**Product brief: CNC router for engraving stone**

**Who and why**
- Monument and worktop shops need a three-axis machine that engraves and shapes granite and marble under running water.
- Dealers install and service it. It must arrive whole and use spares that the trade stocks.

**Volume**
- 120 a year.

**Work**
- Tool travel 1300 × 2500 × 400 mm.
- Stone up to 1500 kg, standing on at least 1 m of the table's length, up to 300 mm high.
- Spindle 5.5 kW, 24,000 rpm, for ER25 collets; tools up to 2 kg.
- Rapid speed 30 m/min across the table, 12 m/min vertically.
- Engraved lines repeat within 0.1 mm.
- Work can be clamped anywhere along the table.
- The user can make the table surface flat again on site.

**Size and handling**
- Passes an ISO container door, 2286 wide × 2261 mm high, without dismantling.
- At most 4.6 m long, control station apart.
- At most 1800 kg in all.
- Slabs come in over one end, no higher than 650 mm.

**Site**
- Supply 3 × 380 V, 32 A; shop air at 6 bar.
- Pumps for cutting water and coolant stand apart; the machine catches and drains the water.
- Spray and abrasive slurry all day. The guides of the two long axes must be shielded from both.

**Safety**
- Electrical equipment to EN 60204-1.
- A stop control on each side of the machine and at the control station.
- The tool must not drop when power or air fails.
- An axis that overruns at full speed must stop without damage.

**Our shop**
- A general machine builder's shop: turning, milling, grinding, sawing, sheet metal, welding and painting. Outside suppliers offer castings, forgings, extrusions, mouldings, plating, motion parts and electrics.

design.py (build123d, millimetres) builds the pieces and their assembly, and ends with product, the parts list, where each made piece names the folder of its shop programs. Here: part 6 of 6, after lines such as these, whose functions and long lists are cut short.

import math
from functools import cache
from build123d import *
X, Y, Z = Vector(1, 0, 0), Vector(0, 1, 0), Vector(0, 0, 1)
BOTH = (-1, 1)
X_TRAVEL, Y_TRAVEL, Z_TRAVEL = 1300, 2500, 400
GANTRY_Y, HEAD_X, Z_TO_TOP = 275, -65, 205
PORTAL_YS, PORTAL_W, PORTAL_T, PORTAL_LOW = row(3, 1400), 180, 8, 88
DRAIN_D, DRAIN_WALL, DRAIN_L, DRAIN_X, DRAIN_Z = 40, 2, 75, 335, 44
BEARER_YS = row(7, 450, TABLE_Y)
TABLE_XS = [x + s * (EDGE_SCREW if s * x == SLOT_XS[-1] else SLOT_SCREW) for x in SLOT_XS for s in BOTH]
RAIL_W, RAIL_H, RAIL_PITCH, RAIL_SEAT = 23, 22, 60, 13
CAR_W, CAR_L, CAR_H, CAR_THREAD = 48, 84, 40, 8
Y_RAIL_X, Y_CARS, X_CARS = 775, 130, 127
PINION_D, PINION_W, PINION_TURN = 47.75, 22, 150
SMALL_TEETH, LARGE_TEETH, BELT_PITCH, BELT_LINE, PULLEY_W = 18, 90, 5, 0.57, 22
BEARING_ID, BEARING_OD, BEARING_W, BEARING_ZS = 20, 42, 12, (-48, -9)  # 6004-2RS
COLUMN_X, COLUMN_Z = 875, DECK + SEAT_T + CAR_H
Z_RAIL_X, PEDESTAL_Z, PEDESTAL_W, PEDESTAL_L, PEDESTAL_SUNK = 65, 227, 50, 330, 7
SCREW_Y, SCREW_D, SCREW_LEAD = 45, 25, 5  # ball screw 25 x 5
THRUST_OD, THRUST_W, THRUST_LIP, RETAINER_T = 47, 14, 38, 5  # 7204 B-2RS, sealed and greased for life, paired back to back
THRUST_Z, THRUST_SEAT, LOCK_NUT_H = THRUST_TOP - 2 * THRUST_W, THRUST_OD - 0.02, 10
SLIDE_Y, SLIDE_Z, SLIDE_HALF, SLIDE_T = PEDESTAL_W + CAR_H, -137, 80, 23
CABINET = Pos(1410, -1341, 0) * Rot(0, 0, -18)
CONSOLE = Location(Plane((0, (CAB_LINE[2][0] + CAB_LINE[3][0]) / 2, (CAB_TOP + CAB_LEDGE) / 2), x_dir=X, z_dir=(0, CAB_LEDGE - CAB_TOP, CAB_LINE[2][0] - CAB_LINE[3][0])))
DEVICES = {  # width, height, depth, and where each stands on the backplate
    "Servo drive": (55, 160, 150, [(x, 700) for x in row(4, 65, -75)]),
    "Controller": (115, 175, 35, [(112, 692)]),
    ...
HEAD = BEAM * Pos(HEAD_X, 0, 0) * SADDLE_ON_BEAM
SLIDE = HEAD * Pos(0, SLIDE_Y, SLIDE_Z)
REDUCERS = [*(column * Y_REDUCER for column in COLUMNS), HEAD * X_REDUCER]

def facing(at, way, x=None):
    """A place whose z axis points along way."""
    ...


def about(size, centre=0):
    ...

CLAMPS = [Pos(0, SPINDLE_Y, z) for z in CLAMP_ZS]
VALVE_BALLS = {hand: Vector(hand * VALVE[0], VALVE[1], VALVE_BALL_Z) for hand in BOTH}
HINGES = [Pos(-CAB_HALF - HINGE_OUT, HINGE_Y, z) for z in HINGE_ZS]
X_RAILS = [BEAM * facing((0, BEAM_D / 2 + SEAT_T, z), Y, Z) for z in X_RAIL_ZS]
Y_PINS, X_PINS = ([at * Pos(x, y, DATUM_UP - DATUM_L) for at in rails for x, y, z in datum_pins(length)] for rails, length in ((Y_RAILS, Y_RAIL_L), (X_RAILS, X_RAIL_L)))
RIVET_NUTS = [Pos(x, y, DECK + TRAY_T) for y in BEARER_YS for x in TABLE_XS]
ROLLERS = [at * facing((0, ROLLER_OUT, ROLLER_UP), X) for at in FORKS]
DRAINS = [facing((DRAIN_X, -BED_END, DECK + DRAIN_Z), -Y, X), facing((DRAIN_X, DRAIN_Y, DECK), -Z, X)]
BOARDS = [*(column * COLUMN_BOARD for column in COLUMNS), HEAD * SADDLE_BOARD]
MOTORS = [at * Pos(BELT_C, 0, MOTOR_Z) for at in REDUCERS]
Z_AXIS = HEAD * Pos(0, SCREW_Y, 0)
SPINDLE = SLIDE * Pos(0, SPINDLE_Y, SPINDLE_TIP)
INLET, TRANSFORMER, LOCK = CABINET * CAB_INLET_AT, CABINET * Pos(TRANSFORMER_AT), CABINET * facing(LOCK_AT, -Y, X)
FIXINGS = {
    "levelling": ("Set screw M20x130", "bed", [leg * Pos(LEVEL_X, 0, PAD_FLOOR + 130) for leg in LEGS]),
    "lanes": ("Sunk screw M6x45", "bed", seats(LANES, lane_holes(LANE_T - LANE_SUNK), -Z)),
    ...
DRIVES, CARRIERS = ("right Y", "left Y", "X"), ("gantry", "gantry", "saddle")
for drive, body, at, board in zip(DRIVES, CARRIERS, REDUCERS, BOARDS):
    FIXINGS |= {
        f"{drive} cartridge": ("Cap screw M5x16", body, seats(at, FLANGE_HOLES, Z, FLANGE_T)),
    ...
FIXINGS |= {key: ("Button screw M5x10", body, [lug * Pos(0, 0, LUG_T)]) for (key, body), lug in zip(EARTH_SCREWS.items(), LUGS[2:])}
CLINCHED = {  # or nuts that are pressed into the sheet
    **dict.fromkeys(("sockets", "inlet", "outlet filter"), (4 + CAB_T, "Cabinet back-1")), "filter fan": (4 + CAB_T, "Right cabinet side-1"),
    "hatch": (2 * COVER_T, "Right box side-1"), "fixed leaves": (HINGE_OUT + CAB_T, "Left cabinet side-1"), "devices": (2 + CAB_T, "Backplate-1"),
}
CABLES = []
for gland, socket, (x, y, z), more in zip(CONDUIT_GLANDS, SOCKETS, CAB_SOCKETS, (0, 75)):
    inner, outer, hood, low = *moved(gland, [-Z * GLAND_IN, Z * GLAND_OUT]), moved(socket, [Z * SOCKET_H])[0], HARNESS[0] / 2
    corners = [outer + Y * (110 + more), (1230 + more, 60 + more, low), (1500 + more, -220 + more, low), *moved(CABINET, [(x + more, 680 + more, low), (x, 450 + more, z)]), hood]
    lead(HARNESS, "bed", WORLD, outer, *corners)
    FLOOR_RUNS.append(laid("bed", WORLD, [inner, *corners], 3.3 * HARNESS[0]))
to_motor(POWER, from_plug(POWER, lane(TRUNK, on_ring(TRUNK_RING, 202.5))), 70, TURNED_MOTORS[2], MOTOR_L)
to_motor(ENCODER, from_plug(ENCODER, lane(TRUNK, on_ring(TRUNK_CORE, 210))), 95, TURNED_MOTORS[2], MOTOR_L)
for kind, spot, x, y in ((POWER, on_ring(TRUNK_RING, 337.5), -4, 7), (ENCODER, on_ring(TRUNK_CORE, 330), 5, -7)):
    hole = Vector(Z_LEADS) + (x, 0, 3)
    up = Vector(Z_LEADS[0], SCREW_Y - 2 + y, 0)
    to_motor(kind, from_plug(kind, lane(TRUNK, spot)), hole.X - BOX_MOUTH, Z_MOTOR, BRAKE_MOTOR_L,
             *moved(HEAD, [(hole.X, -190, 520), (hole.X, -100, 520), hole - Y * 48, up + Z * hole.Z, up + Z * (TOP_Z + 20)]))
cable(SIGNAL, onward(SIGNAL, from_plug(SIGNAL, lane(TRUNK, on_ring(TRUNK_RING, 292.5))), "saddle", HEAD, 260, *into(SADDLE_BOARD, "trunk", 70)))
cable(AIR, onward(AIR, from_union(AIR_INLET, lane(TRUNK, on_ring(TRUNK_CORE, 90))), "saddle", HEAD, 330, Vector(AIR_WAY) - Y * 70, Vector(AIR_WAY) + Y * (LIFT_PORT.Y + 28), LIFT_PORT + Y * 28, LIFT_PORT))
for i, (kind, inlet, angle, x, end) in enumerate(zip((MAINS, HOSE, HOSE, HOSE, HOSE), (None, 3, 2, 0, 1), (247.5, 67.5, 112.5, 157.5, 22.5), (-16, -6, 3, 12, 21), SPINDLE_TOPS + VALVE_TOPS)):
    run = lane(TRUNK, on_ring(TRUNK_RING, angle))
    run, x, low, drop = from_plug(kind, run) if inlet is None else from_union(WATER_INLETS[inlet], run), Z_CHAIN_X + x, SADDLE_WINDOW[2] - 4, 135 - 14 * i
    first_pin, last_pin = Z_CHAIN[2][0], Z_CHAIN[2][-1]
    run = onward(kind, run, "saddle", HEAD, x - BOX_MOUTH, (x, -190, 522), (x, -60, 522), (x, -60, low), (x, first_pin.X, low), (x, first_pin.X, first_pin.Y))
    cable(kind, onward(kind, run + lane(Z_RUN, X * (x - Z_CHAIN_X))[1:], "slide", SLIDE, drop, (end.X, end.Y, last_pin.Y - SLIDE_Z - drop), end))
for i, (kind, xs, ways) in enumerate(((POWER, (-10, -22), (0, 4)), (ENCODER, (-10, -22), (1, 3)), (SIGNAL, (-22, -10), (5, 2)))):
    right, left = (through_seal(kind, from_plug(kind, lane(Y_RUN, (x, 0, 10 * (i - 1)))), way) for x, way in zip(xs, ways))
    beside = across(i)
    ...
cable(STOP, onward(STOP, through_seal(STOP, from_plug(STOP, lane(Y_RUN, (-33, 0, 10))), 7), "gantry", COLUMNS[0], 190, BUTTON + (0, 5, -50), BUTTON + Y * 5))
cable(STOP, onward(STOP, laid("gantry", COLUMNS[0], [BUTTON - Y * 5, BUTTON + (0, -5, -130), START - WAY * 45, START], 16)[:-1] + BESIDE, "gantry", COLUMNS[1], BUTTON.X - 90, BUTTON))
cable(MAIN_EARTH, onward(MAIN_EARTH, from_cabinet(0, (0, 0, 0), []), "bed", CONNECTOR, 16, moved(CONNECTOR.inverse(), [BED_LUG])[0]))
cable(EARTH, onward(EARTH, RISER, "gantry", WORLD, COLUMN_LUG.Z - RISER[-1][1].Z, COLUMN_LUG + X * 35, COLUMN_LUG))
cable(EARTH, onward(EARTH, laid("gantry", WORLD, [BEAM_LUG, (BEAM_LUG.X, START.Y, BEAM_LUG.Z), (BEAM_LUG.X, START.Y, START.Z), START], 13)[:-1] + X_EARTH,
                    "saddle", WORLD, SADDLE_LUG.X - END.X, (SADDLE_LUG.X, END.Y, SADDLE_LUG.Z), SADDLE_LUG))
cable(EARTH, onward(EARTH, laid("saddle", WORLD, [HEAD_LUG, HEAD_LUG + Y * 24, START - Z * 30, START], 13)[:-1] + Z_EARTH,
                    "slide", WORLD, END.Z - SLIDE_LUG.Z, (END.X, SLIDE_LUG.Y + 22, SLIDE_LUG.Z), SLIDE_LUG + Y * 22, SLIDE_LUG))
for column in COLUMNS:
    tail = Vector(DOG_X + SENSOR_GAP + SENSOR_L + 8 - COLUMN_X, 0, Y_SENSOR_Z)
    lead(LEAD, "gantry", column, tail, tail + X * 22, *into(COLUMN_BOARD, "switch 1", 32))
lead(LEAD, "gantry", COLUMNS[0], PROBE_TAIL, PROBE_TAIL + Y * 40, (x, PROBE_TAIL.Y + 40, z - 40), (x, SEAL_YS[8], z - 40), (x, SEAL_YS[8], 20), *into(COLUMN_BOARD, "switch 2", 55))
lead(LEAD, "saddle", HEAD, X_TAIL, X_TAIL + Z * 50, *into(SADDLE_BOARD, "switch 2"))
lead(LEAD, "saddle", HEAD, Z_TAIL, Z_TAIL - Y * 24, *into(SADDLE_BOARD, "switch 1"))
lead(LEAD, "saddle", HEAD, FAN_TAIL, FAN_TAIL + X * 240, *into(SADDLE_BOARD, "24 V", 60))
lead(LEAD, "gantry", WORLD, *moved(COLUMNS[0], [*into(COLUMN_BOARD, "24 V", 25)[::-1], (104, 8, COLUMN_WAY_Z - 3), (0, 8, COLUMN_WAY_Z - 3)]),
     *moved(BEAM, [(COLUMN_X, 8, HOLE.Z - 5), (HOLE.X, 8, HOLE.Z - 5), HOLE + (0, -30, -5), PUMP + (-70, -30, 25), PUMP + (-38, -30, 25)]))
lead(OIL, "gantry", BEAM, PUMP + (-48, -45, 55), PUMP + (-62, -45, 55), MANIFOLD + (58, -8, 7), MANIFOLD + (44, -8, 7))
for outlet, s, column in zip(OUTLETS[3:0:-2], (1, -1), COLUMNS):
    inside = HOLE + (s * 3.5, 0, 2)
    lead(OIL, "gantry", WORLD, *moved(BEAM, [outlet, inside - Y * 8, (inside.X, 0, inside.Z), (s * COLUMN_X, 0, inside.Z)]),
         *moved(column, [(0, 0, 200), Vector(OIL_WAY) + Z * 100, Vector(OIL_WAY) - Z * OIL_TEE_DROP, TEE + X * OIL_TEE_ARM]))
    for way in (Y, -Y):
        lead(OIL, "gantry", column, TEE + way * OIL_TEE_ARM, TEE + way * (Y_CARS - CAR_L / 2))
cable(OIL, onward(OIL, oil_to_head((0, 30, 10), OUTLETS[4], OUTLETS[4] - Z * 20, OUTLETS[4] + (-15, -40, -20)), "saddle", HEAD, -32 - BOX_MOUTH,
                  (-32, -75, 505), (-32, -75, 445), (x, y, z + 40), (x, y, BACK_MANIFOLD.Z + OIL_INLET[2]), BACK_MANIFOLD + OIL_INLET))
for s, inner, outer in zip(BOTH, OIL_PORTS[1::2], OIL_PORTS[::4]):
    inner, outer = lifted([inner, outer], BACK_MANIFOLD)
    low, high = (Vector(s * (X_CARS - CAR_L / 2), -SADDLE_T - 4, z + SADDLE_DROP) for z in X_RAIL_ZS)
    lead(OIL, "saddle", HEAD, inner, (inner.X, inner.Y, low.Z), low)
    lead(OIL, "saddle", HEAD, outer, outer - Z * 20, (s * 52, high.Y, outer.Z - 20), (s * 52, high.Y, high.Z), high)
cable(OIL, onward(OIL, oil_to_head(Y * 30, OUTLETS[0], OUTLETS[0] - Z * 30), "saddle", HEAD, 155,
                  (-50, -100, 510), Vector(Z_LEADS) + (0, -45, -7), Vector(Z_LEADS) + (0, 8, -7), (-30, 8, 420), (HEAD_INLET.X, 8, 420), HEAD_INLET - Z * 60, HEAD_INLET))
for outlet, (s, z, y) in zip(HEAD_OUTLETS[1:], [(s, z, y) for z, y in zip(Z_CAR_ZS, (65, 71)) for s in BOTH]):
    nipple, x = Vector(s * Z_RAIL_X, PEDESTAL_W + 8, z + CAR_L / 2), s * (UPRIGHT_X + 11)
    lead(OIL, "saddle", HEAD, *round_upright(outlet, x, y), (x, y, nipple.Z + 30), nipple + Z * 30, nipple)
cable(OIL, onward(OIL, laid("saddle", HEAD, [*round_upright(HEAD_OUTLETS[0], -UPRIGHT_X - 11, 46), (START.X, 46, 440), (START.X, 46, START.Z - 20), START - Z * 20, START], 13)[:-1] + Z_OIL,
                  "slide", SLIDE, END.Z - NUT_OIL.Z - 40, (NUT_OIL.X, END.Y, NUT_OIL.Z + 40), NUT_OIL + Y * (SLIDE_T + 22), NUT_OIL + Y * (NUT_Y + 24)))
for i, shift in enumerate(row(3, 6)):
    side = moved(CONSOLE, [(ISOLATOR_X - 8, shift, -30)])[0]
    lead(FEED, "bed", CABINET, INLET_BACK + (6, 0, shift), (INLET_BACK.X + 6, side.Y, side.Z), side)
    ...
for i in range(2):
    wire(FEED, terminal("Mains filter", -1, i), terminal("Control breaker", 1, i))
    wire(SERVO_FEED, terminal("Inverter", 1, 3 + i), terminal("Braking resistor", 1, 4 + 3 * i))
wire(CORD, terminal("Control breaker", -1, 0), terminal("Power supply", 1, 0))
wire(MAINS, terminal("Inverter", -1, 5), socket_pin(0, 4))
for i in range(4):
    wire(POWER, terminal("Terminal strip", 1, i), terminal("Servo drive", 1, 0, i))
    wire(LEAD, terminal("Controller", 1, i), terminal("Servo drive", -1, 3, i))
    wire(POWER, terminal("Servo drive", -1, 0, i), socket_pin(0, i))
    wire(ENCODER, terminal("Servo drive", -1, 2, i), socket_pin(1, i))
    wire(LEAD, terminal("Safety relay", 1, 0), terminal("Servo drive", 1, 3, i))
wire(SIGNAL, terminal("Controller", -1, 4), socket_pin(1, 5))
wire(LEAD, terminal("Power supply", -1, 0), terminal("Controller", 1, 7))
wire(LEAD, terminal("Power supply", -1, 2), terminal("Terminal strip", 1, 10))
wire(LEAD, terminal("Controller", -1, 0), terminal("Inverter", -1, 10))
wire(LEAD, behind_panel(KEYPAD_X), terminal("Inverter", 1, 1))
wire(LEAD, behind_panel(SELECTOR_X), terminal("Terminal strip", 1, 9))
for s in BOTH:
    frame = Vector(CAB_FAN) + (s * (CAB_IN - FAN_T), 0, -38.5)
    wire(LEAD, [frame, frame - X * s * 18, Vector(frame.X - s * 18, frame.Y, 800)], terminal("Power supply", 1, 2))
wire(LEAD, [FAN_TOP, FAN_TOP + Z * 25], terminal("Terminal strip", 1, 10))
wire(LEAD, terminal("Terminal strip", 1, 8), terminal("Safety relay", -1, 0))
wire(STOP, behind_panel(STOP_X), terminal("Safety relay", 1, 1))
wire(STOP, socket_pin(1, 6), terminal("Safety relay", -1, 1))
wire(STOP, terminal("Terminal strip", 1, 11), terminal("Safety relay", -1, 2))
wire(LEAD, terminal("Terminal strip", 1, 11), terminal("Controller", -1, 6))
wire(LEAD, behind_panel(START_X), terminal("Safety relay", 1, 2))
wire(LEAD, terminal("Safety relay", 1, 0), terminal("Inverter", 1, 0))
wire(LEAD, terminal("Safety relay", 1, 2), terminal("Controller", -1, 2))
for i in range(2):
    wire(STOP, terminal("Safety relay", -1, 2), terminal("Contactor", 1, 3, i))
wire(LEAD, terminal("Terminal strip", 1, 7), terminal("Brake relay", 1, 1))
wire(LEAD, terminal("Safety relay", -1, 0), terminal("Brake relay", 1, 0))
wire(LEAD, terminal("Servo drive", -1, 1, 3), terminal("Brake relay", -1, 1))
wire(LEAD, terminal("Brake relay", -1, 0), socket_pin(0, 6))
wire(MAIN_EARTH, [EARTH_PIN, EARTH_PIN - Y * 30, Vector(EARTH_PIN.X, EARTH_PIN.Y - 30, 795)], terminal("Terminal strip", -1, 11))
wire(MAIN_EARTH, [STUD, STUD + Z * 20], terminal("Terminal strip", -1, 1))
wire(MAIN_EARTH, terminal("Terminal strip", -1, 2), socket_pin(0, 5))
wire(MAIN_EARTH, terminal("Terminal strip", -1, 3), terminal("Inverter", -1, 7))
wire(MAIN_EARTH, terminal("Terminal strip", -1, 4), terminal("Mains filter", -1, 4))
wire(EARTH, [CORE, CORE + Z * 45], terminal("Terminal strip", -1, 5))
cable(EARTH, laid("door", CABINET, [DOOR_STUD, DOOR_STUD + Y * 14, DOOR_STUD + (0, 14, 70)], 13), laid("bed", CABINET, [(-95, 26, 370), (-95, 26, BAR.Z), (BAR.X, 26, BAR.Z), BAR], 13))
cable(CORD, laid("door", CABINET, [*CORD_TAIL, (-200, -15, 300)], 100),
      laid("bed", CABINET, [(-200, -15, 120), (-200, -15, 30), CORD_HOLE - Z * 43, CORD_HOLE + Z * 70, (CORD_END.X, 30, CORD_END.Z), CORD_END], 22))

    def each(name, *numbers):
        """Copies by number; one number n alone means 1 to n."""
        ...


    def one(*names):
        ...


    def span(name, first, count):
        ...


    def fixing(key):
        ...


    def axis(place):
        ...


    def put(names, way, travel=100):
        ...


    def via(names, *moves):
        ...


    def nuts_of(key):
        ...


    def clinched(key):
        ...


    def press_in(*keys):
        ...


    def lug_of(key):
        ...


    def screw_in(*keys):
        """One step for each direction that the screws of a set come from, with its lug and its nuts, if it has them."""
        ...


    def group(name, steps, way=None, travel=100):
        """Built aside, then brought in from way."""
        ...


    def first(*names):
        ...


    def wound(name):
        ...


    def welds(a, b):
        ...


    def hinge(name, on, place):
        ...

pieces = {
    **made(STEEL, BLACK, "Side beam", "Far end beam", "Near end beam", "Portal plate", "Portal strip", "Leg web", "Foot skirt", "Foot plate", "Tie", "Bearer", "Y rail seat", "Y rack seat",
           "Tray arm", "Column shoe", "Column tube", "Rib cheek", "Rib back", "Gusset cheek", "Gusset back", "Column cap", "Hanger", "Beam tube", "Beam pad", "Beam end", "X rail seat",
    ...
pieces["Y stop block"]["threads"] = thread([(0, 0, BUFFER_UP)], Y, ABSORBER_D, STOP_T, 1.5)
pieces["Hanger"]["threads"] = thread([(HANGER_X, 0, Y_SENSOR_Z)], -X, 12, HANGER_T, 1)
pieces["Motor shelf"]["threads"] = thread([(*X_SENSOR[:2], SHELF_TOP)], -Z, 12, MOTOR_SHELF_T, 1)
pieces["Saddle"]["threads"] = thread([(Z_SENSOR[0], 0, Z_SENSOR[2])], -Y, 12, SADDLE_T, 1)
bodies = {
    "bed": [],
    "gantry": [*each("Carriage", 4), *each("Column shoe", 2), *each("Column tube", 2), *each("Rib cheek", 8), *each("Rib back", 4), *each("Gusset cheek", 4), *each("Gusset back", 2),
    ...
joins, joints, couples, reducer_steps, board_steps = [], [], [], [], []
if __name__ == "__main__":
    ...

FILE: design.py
    # ---- The three belt reducers, and the board beside each
    for i, (drive, body, at) in enumerate(zip(DRIVES, CARRIERS, REDUCERS)):
        n, two, four, out = i + 1, 2 * i + 1, 4 * i + 1, axis(at)
        inner, outer, keys, washers = (span(name, two, 2) for name in ("Bearing inner", "Bearing outer", "Key", "End washer"))
        bodies[body] += [*(f"{name}-{n}" for name in ("Reducer plate", "Bearing cartridge", "Bearing shim", "Belt", "Motor plate", "Servo motor", "Junction board")), *outer,
                         *span("Motor post", four, 4), *span("Washer", four, 4), *span("Board spacer", four, 4)]
        bodies[f"{drive} pinion"] = [f"Pinion shaft-{n}", f"Pinion-{n}", f"Large pulley-{n}", *inner, *keys, *washers]
        bodies[f"{drive} rotor"] = [f"Servo shaft-{n}", f"Small pulley-{n}"]
        joins += [[ring_, f"Pinion shaft-{n}", "press"] for ring_ in inner] + [[ring_, f"Bearing cartridge-{n}", "press"] for ring_ in outer]
        joints += [hinge(f"{drive} pinion", body, at * Pos(0, 0, BEARING_ZS[0] / 2)), hinge(f"{drive} rotor", body, MOTORS[i])]
        travel = X if drive == "X" else Y
        turn = -360 / PINION_TURN * round(out.cross(Y if drive == "X" else Z).dot(travel))
        couples += [{"follows": f"{drive} pinion", "drive": drive[-1], "ratio": turn, "between": [f"Pinion-{n}", "X rack-1" if drive == "X" else f"Y rack-{n}"], "unit": True},
                    {"follows": f"{drive} rotor", "drive": f"{drive} pinion", "between": [f"Small pulley-{n}", f"Large pulley-{n}"], "belt": f"Belt-{n}"}]
        reducer_steps.append([
            *group(f"{drive} reducer", [  # the first bearing's inner ring is backed through the cartridge's lip; the second is pressed by both rings at once
                first(f"Bearing cartridge-{n}"), put([inner[0], outer[0]], out, 60), put(f"Pinion shaft-{n}", out, 90), put([inner[1], outer[1]], out, 60),
                put(f"Bearing shim-{n}", out, 50), put(f"Reducer plate-{n}", out, 50), *screw_in(f"{drive} cartridge"), put(keys, Plane(at).x_dir, 8), put(f"Pinion-{n}", -out, 30), put(f"Large pulley-{n}", out, 35),
                put(washers[0], -out, 10), put(washers[1], out, 10), *screw_in(f"{drive} shaft"), put(span("Motor post", four, 4), out, 40),
                *group(f"{drive} motor", [first(f"Servo motor-{n}", f"Servo shaft-{n}"), put(f"Small pulley-{n}", -out, 40), *screw_in(f"{drive} keyway", f"{drive} pulley"),
                                          put(f"Motor plate-{n}", -out, 50), *screw_in(f"{drive} motor")], out, 60),
                wound(f"Belt-{n}"), *screw_in(f"{drive} posts")], out, 100),
            put(span("Washer", four, 4), out, 40), *screw_in(f"{drive} reducer")])
        board_steps.append([put(span("Board spacer", four, 4), axis(BOARDS[i]), 20), put(f"Junction board-{n}", axis(BOARDS[i]), 20), *screw_in(f"{drive} board")])
    for key, (screw, body, places) in FIXINGS.items():
        bodies[body] += fixing(key) + nuts_of(key) + clinched(key) + lug_of(key)
    bodies["bed"] = []
    joins += [[nut_, sheet, "press"] for key, (grip, sheet) in CLINCHED.items() for nut_ in clinched(key)]

    # ---- Bed: MIG fillet welds
    portal_steps = []
    for i in range(len(PORTAL_YS)):
        plates, strips, webs, feet = (span(name, 2 * i + 1, 2) for name in ("Portal plate", "Portal strip", "Leg web", "Foot plate"))
        skirts = span("Foot skirt", 4 * i + 1, 4)
        joins += welds(plates, strips + webs + skirts) + welds(feet[0], skirts[:2]) + welds(feet[1], skirts[2:]) + welds(plates, feet) + welds(plates, each("Side beam", 2))
        portal_steps.append([first(plates[0]), put(skirts, Y, 200), put(feet, Y, 200), put(webs, Y, 200), put(strips, Y, 200), put(plates[1], Y, 50)])
    for i in range(len(PORTAL_YS) - 1):
        joins += welds(span("Tie", 2 * i + 1, 2), span("Portal plate", 2 * i + 2, 2))
    joins += welds(each("Side beam", 2), [*each("Bearer", len(BEARER_YS)), *one("Far end beam", "Near end beam")]) + welds("Tie-2", each("Tray arm", 2))
    joins += [[f"Levelling pad-{i + 1}", screw, "rests"] for i, screw in enumerate(fixing("levelling"))]  # it is the screw that rests in the pad
    joins += welds("Middle tray-1", one("Near tray", "Far tray")) + welds("Near tray-1", each("Drain spigot", 2)) + welds("Far tray-1", "Loading apron-1")  # TIG seams
    joins += [[f"Hose clip-{n}", f"Drain spigot-{n}", "clamp"] for n in (1, 2)]
    for seat, first_pin, pins in (("Y rail seat", 1, Y_PINS), ("X rail seat", len(Y_PINS) + 1, X_PINS)):
        joins += [[f"Datum pin-{first_pin + i}", f"{seat}-{2 * i // len(pins) + 1}", "press"] for i in range(len(pins))]
    joins += [[f"Rivet nut-{i + 1}", f"Bearer-{i // len(TABLE_XS) + 1}", "stake"] for i in range(len(RIVET_NUTS))]

    # ---- Columns, beam and covers
    column_steps, floor_steps, cover_steps = [], [], []
    for i, side in enumerate((X, -X)):
        n = i + 1
        tube_, shoe, cap = (f"Column {name}-{n}" for name in ("tube", "shoe", "cap"))
        cheeks, backs, gussets, ends = span("Rib cheek", 4 * i + 1, 4), span("Rib back", 2 * i + 1, 2), span("Gusset cheek", 2 * i + 1, 2), span("Drive cover end", 2 * i + 1, 2)
        joins += welds(tube_, [shoe, cap, *cheeks, *gussets]) + welds(shoe, [*cheeks, *backs, f"Hanger-{n}"]) + welds(backs[0], cheeks[:2]) + welds(backs[1], cheeks[2:])
        joins += welds(gussets, [cap, f"Gusset back-{n}"]) + welds(f"Drive cover-{n}", ends) + welds(f"Side beam-{n}", [f"Y rail seat-{n}", f"Y rack seat-{n}", *span("Y stop block", 2 * i + 1, 2)])
        joins += [[f"Cover seal-{n}", tube_, "glue"]]
        dowels = [put(each("Dowel", 2), Z, 40)] if n == 1 else []  # pressed in on the bench, with an anvil under the cap
        column_steps += group(f"column {n}", [first(shoe), put(f"Hanger-{n}", -Z), put(tube_, Z), put(cheeks, Z, 450), put(backs, Z, 450), put(gussets, Z, 150), put(f"Gusset back-{n}", Z, 150),
                                              put(cap, Z), *dowels, put(f"Home switch-{n}", side, 70), put(f"Thin nut-{n}", -side, 50), put(f"Oil tee-{n}", -Z, 20),
                                              put(span("Striker", 2 * i + 1, 2), -Z, 20), *screw_in(f"column {n} strikers"), put(f"Cover seal-{n}", side, 30)], Z, 300)
        floor_steps += group(f"drive floor {n}", [first(f"Drive floor-{n}"), put(f"Cable seal-{n}", -Z, 12)], side, 220)
        cover_steps += group(f"drive cover {n}", [first(f"Drive cover-{n}"), put(ends, Z, 330), put(f"Stop button-{n}", Z, 60), put(f"Panel nut-{n}", -Z, 50)], side, 420)
    joins += welds("Beam tube-1", [*each("Beam pad", 2), *each("Beam end", 2), *each("X rail seat", 2), "X rack seat-1", *each("Stop block", 2)])
    joins += [[f"Dowel-{n}", seat, "press"] for n, seat in enumerate(one("Column cap", "Column cap", "Pedestal", "Pedestal", "Lower block", "Upper block"), 1)]
    joins += [["Sensor magnet-1", "Drive cover-1", "magnet"]]
    joins += welds("Motor box-1", one("Left box side", "Right box side"))

    # ---- Corner boxes and bellows
    corner_steps = []
    for n, (box, way) in enumerate(zip([*each("Corner box B", 2), *each("Corner box A", 2)], (-Y, Y, Y, -Y)), 1):
        joins += welds(box, f"Corner plate-{n}")
        corner_steps += group(f"corner {n}", [first(box), put(f"Corner plate-{n}", way, 30)], way, 320)
    Y_COVERS = {"Near bellows-1": (1, 5), "Near bellows-2": (4, 8), "Far bellows-1": (3, 7), "Far bellows-2": (2, 6)}  # each with its two flanges and frames
    X_COVERS = {"Left bellows-1": (1, 2), "Right bellows-1": (3, 4)}

    def framed(name, kind, ends, *moves):
        steps = [first(name, *each(f"{kind} flange", *ends)), put(each(f"{kind} frame", *ends), -Z, 360)]
        return [{"group": name.lower(), "steps": steps}, via("@" + name.lower(), *moves)]

    y_cover_steps = [step for s, (name, ends) in zip((-1, -1, 1, 1), Y_COVERS.items()) for step in framed(name, "Bellows", ends, Y * s * 6, Z * 230)]
    x_cover_steps = [step for s, (name, ends) in zip(BOTH, X_COVERS.items()) for step in framed(name, "X bellows", ends, X * s * 6, Z * 420)]

    # ---- Z axis, spindle and cabinet
    joins += [[ring_, "Ball screw-1", "press"] for ring_ in (*each("Thrust bearing inner", 2), "Bearing inner-7")]
    joins += [[ring_, "Upper block-1", "press"] for ring_ in each("Thrust bearing outer", 2)]
    joins += [["Coupling-1", shaft, "clamp"] for shaft in one("Ball screw", "Brake servo shaft")] + [[clamp, "Spindle-1", "clamp"] for clamp in each("Spindle clamp", 2)]
    joins += welds(one("Left cabinet side", "Right cabinet side"), one("Cabinet back", "Cabinet top", "Cabinet floor")) + welds("Cabinet back-1", one("Cabinet top", "Cabinet floor"))
    joins += welds("Door jamb-1", "Left cabinet side-1") + welds("Door jamb-2", "Right cabinet side-1") + welds("Door sill-1", "Cabinet floor-1") + [["Door gasket-1", "Cabinet door-1", "glue"]]
    joins += [[standoff, "Cabinet back-1", "press"] for standoff in each("Standoff", 4)] + [["Pendant magnet-1", "Cabinet door-1", "magnet"], ["Pendant magnet-1", "Pendant-1", "glue"]]

    NOZZLES = {"left nozzle": (-1, 45), "right nozzle": (1, 20)}
    joints = [
        {"name": "Y", "type": "slide", "on": "bed", "moves": "gantry", "at": (Y_RAIL_X, GANTRY_Y, COLUMN_Z - CAR_H + RAIL_H / 2), "axis": Y, "range": about(Y_TRAVEL, -GANTRY_Y)},
        {"name": "X", "type": "slide", "on": "gantry", "moves": "saddle", "at": (X_RAILS[1] * Pos(0, HEAD_X, RAIL_H / 2)).position, "axis": X, "range": about(X_TRAVEL, -HEAD_X)},
        {"name": "Z", "type": "slide", "on": "saddle", "moves": "slide", "at": (HEAD * Pos(Z_RAIL_X, SLIDE_Y - RAIL_H / 2, PEDESTAL_Z)).position, "axis": Z, "range": (Z_TO_TOP - Z_TRAVEL, Z_TO_TOP),
         "after": {name: -swing for name, (hand, swing) in NOZZLES.items()}},  # the hoses are bent up for work as low as the table
        *[{**hinge(name, "slide", SLIDE * CLAMPS[0] * facing(VALVE_BALLS[hand], X)), "range": (-swing, swing), "holds_by": one(name.capitalize(), name.capitalize().replace("nozzle", "valve"))}
          for name, (hand, swing) in NOZZLES.items()],
        hinge("spindle", "slide", SPINDLE * Pos(0, 0, 75)),
        hinge("ball screw", "saddle", Z_AXIS * Pos(0, 0, THRUST_Z + THRUST_W)),
        *joints,
        *[hinge(f"roller {i}", "bed", at) for i, at in enumerate(ROLLERS, 1)],
        {**hinge("door", "bed", CABINET * HINGES[1]), "range": (-90, 0), "after": {"latch": 90}, "holds_by": "hand"},
        {**hinge("latch", "door", LOCK), "range": (0, 90), "holds_by": one("Lock body", "Lock core")},
    ]
    couples.append({"follows": "ball screw", "drive": "Z", "ratio": -360 / SCREW_LEAD, "between": one("Ball screw", "Ball nut"), "unit": True})

    CAB_X, CAB_Y, PANEL_OUT = Plane(CABINET).x_dir, Plane(CABINET).y_dir, axis(CABINET * CONSOLE)
    BY_THE_DOOR = (-Z * 250, -CAB_Y * 400)
    order = [
        # the welded bed
        *group("portal 1", portal_steps[0]), put(span("Tie", 1, 2), Z, 300), *group("portal 2", portal_steps[1], Z, 400), put(span("Tie", 3, 2), Z, 300), *group("portal 3", portal_steps[2], Z, 400),
        put(each("Tray arm", 2), X), put(each("Side beam", 2), Z), put([*each("Bearer", len(BEARER_YS)), *one("Far end beam", "Near end beam")], Z, 200), put(each("Y rail seat", 2), Z),
        put("Y rack seat-1", X), put("Y rack seat-2", -X), put(each("Y stop block", 4), Z), put(fixing("levelling"), -Z, 160),
        via(each("Foot nut", 1, 3, 5), Z * 70, X * 80), via(each("Foot nut", 2, 4, 6), Z * 70, -X * 80), put(each("Levelling pad", 6), -Z, 40),
        # tray, table and rollers
        *group("tray", [first("Middle tray-1"), put(one("Near tray", "Far tray"), Z), put("Drain spigot-1", -Y), put("Drain spigot-2", -Z), put("Loading apron-1", Z)], Z, 150),
        put("Hose clip-1", -Y, 40), put("Hose clip-2", -Z, 40), put(each("Rivet nut", len(RIVET_NUTS)), Z, 30),
        put([*each("Slot profile", 3), *each("Edge profile", 2)], Z), *screw_in("outer profiles"), put([*each("Table lane", 2), *one("Left lane", "Right lane")], Z), *screw_in("lanes"),
        put(each("Roller fork", 4), Y), *screw_in("forks"), *[step for n in range(1, 5) for step in group(f"roller {n}", [first(f"Loading roller-{n}"), put(f"Roller axle-{n}", X, 70)])],
        *screw_in("rollers"), put(each("Roller nut", 4), -X, 30),
        # Y guides and racks
        put(each("Datum pin", len(Y_PINS)), Z, 20), put(each("Y rail", 2), Z), *screw_in("Y rails"), put("Y rack-1", X), put("Y rack-2", -X), *screw_in("Y racks"), put(each("Carriage", 4), Y, 1400),
        put(each("Shock absorber", 1, 4), -Y, 110), put(each("Shock absorber", 2, 3), Y, 110), put(each("Absorber nut", 1, 4), Y, 80), put(each("Absorber nut", 2, 3), -Y, 80),
        put(each("Switch dog", 4), Z), *screw_in("Y dogs"),
        put(each("Bellows ledge", 2), X), put(span("Bellows ledge", 3, 2), -X), *screw_in("ledges"), put("Chain tray-1", X, 200), *screw_in("chain tray"),
        # gantry
        *column_steps, put(each("Shoe washer", 16), Z, 20), *screw_in("shoes", "column earth"), *reducer_steps[0], *reducer_steps[1], *board_steps[0], *board_steps[1],
        *group("beam", [first("Beam tube-1"), put(each("Beam pad", 2), -Z), put("Beam end-1", -X), put("Beam end-2", X), put([*each("X rail seat", 2), *each("Stop block", 2)], Y), put("X rack seat-1", Z)], Z),
        *screw_in("beam", "beam earth"), put(span("Datum pin", len(Y_PINS) + 1, len(X_PINS)), Y, 20), put(each("X rail", 2), Y), *screw_in("X rails"), put("X rack-1", Z), *screw_in("X rack"),
        put(each("X dog", 2), Z), *screw_in("X dogs"), put(span("Carriage", 5, 4), X, 1150), put("End buffer-1", X, 20), put("End buffer-2", -X, 20),
        # the Z axis is built and lined up on the bench, where the saddle's back can be reached
        *group("head", [
            first("Saddle-1"), put(span("Striker", 5, 2), -Y, 20), *screw_in("X strikers"), put(each("Upright", 2), Y), *screw_in("uprights"), put("Oil manifold-2", -X, 40), *screw_in("head manifold"),
            put("Motor shelf-1", -Y, 250), *screw_in("motor shelf"),
            *group("pedestals", [first(*each("Pedestal", 2)), put(span("Dowel", 3, 2), -Y, 20), put(span("Carriage", 9, 4), Y), *screw_in("Z carriages")], Y), *screw_in("right pedestal"),
            *group("ball screw", [
                first(*one("Ball screw", "Ball nut")), put("Nut block-1", Z, 400), *screw_in("ball nut"), put("Z flag-1", -Y, 20), *screw_in("Z flag"),
                # the lower bearing is pressed onto the screw, and its block slips over it
                put(["Bearing inner-7", "Bearing outer-7"], -Z, 30), *group("lower block", [first("Lower block-1"), put("Dowel-5", -Y, 20)], -Z, 40),
                # the upper block takes its dowel and bearings on an anvil, and is then pressed onto the screw by the inner rings
                *group("upper block", [first("Upper block-1"), put("Dowel-6", -Y, 20), *[put([f"Thrust bearing inner-{n}", f"Thrust bearing outer-{n}"], Z, 40) for n in (1, 2)],
                                       put("Bearing retainer-1", Z, 20), *screw_in("retainer")], Z, 130),
                put("Lock nut-1", Z, 90), put("Long buffer-1", Z, 20), put("Buffer-1", -Z, 20)], Y), *screw_in("bearing blocks"),
            put("Coupling-1", Z), *group("Z motor", [first("Top plate-1"), put(one("Brake servo motor", "Brake servo shaft"), Z), *screw_in("Z motor")], Z), *screw_in("coupling"),
            *group("slide", [first("Slide-1"), put(each("Z rail", 2), -Y), *screw_in("Z rails"), put(each("Spindle clamp", 2), Y), *screw_in("clamps", "slide earth")], Z, 950),
            *screw_in("left pedestal", "nut block", "top plate"),
            put("Oil manifold-3", -Y, 40), *screw_in("back manifold", "saddle earth", "head earth"), put("Home switch-4", -Y, 70), put("Thin nut-4", -Y, 50), *board_steps[2]], Y, 300),
        *screw_in("saddle"), put("Home switch-3", Z, 70), via("Thin nut-3", -Z * 46, X * 60), *reducer_steps[2], put("Saddle cheek-1", -X), put("Saddle cheek-2", X), *screw_in("cheeks"),
        put(one("Spindle", "Spindle shaft"), Z, 1200), *screw_in("pinch"), put("Collet-1", -Z, 40), put("Collet nut-1", -Z, 30),
        put("Z chain bracket-1", -X), *screw_in("Z bracket"), put("Spindle guard-1", Y, 250), *screw_in("guard"), wound("Guard trim-1"), put("Hood-1", Z, 300), *screw_in("hood"),
        via(one("Left valve", "Left nozzle"), -Z * 60, Y * 150), via(one("Right valve", "Right nozzle"), -Z * 60, Y * 150), via(fixing("nozzles"), -Z * 60, Y * 150),
        put("Lift arm-1", X), *screw_in("lift arm"), put("Cylinder bracket-1", Y, 60), *screw_in("cylinder bracket"), put(one("Balance cylinder", "Cylinder rod"), Z, 400), *screw_in("cylinder"),
        # covers, chains and bellows
        *x_cover_steps, *screw_in("cheek frames"), put("End cap-1", -X), put("End cap-2", X), *screw_in("end caps", "cap frames"),
        *group("motor box", [first("Right box side-1"), *press_in("hatch"), put("Motor box-1", -X, 400), put("Left box side-1", -X), wound("Box trim-1"), put("Head fan-1", X), put("Head grille-1", -X), *screw_in("head fan"),
                             put("X chain bracket-1", Z), *screw_in("X bracket")], -Y, 400), *screw_in("motor box"), put("Box hatch-1", X, 20), *screw_in("hatch"),
        put("Z chain-1", -X, 150), *screw_in("Z chain, fixed", "Z chain, moving"),
        put(one("Beam strip", "Access plate"), -Y, 20), *screw_in("strip", "access plate", "vents"),
        put("Chain shelf-1", -Y, 150), *screw_in("shelf"), put("X chain-1", -Y, 200), *screw_in("X chain, fixed", "X chain, moving"), put("Chain keeper-1", -Y, 20), *screw_in("chain keeper"),
        *floor_steps, *screw_in("drive floors"), *cover_steps, *screw_in("drive covers"), put(one("Tool sensor", "Sensor magnet"), Z, 30),
        put("Chain arm-1", -Z, 120), *screw_in("chain arm"), put(["Conduit-1", *each("Conduit fitting", 2)], Z, 60), *screw_in("conduit, high", "conduit, low"),
        put(one("Oil pump", "Oil tank"), -Y, 150), *screw_in("oil pump"), put("Oil manifold-1", -Y, 40), *screw_in("beam manifold"),
        {"put": ["Y chain-1"], "in_place": "threaded"}, *screw_in("Y chain, fixed", "Y chain, moving"),
        put("Connector plate-1", Y, 80), *screw_in("connector plate", "bed earth"), put([*each("Conduit gland", 2), *each("Bulkhead fitting", 4), "Air fitting-1"], Y, 40),
        put([*each("Conduit nut", 2), *each("Water nut", 4), "Air nut-1"], -Y, 30),
        *y_cover_steps, *screw_in("gantry frames"), *corner_steps, *screw_in("corner boxes", "corner frames"), put(each("Bellows rest", 4), -Z, 200), *screw_in("rests"),
        # cabinet
        *group("cabinet", [
            first("Cabinet back-1"), put(each("Standoff", 4), CAB_Y, 30), *press_in("sockets", "inlet", "outlet filter"), put("Cabinet top-1", Z, 200), put("Cabinet floor-1", -Z),
            *group("left side", [first("Left cabinet side-1"), *press_in("fixed leaves")], -CAB_X), *group("right side", [first("Right cabinet side-1"), *press_in("filter fan")], CAB_X),
            put(each("Door jamb", 2), -CAB_Y), put("Door sill-1", -CAB_Y),
            put([*each("Castor fork", 4), *each("Castor wheel", 4)], -Z), *screw_in("castors", "cabinet earth"), via("Cord gland-1", Z * 45, -CAB_Y * 100), put("Gland nut-1", -Z, 20),
            via("Cabinet fan-1", CAB_X * 60, *BY_THE_DOOR), via("Cabinet fan-2", -CAB_X * 60, *BY_THE_DOOR),
            put("Cabinet grille-1", -CAB_X), put("Cabinet grille-2", CAB_X), *screw_in("cabinet fans"), put(one("Harness socket", "Signal socket"), CAB_Y, 40), *screw_in("sockets"),
            put([*each("Legend ring", 2), "Isolator plate-1"], PANEL_OUT), put(["Stop button-3", *one("Start button", "Selector", "Keypad", "Isolator")], PANEL_OUT), via(span("Panel nut", 3, 5), -PANEL_OUT * 45, *BY_THE_DOOR),
            put(one("Mains inlet", "Outlet filter"), CAB_Y), *screw_in("inlet", "outlet filter"),
            via("Transformer-1", Z * 30, -CAB_Y * 260), put(fixing("transformer"), -Z, 20), via(nuts_of("transformer"), Z * 30, -CAB_Y * 300),
            *group("backplate", [first("Backplate-1"), *press_in("devices"), put([name for device_, (*size, spots) in DEVICES.items() for name in each(device_, len(spots))], -CAB_Y, 50), *screw_in("devices")], -CAB_Y, 260),
            *screw_in("backplate"), put("Filter fan-1", CAB_X), *screw_in("filter fan"),
            {"group": "door", "steps": [first("Cabinet door-1"), put(one("Lock body", "Lock core"), -CAB_Y), put("Panel nut-8", CAB_Y, 40), put("Lock tongue-1", CAB_Y, 20), *screw_in("tongue"),
                                        put([*each("Fixed leaf", 2), *each("Door leaf", 2)], -CAB_X), *screw_in("door leaves", "door earth"), put("Door gasket-1", CAB_Y, 30)]},
            via("@door", -CAB_X * 20, -CAB_Y * 100), *screw_in("fixed leaves"), *group("pendant", [first("Pendant-1"), put("Pendant magnet-1", CAB_Y, 10)], -CAB_Y)], X, 300),
    ]

    RACK_FORCE = 2.4 * LARGE_TEETH / SMALL_TEETH / (PINION_D / 2000) * 0.94  # N from one servo's 2.4 N m
    SCREW_FORCE = 2.4 * math.tau / (SCREW_LEAD / 1000) * 0.9
    product = {
        "name": "Stone router 1325",
        "yearly": 120,
        "pieces": pieces,
        "bodies": bodies,
        "joins": joins,
        "joints": joints,
        "couples": couples,
        # Bellows and chains fold between two links, and are longer than the travel needs: the buffers and shock absorbers stop the axes, not they
        "slings": [*[[name, "bed", "gantry"] for name in [*Y_COVERS, "Y chain-1"]], *[[name, "gantry", "saddle"] for name in [*X_COVERS, "X chain-1"]], ["Z chain-1", "saddle", "slide"]],
        "drives": [
            *[{"joint": "Y", "by": [f"Servo motor-{n}", f"Servo shaft-{n}"], "rated": round(RACK_FORCE), "peak": round(3 * RACK_FORCE), "speed": 500} for n in (1, 2)],  # one on each column
            {"joint": "X", "by": ["Servo motor-3", "Servo shaft-3"], "rated": round(RACK_FORCE), "peak": round(3 * RACK_FORCE), "speed": 500},
            {"joint": "Z", "by": one("Brake servo motor", "Brake servo shaft"), "rated": round(SCREW_FORCE), "peak": round(3 * SCREW_FORCE), "speed": 200, "brake": True},
            {"joint": "spindle", "by": one("Spindle", "Spindle shaft"), "rated": 2.9, "peak": 4.4, "speed": 24000 * 6},
        ],
        "tools": [{"on": "Collet-1", "at": SPINDLE.position, "payload_kg": 2}],

        # 400 V 32 A, three phases, in cores of 6 mm2: inlet, isolator, breaker, residual current breaker, filter, two contactors in series, then the inverter (17 A) and the spindle (11 A, 4 x 2.5 mm2).
        # 230 V 12 A, three phases, in cores of 2.5 mm2: contactors, drive breaker (D10), transformer, servo breaker (C16), terminal strip, then a cable of 4 x 1.5 mm2 to each of four servo drives
        # (5.5 A, 17 A peak), each with a power and an encoder cable to its motor.
        # 24 V 5 A, from the power supply behind the control breaker, loaded to 3.8 A: controller, pendant, safety relay, contactor coils, fans, oil pump (0.8 A), and the Z brake (0.5 A)
        # through the brake relay and the Z power cable.
        # The home switches and the tool sensor reach the controller by the three junction boards and their signal cables.
        # Earth: 6 mm2 from the inlet's earth pin to the terminal strip's bar, and on to cabinet, filter, inverter and bed; wires to transformer, door, gantry, saddle and slide;
        # each drive's and each motor's cable has an earth core.
        # Stop: both contacts of the three buttons and the pendant's lie in series in the safety relay's two channels, on cables of their own. Its instant contacts make drives and inverter brake
        # (the spindle into the resistor) and tell the controller; after 3 s its delayed contacts drop both contactors and the brake relay, which the Z drive also drops whenever it lets go.
        # The start button resets it only if the contactors' mirror contacts show them open.
        # Air comes at 6 bar from the shop's relieving regulator, and the cylinder lifts 415 N of the slide; water and spindle coolant come from pumps that stand apart
        "cables": CABLES,
        "order": order,
        "carries": [{"on": [*each("Table lane", 2), *one("Left lane", "Right lane")], "newtons": 14700}],
        "show": [
            {"move": {"X": -450, "Y": 250, "Z": 150, "spindle": 720}, "seconds": 1.2},
            {"move": {"Z": -130, "spindle": 1800}, "seconds": 0.8},
            {"move": {"X": 550, "spindle": 3960}, "seconds": 1.5, "steady": True},
            {"move": {"Y": -1000, "spindle": 6480}, "seconds": 1.8, "steady": True},
            {"move": {"X": 0, "Y": 0, "Z": 0, "spindle": 7920}, "seconds": 1.4},
        ],
        "spec": {"grams": 1550000, "volts": 380, "watts": 9000,
                 "flows": [{"of": "water", "bar": 0.003, "in": (at * Pos(0, 0, 3)).position, "out": (at * Pos(0, 0, DRAIN_L - 3)).position, "bore": 32} for at in DRAINS]},
    }
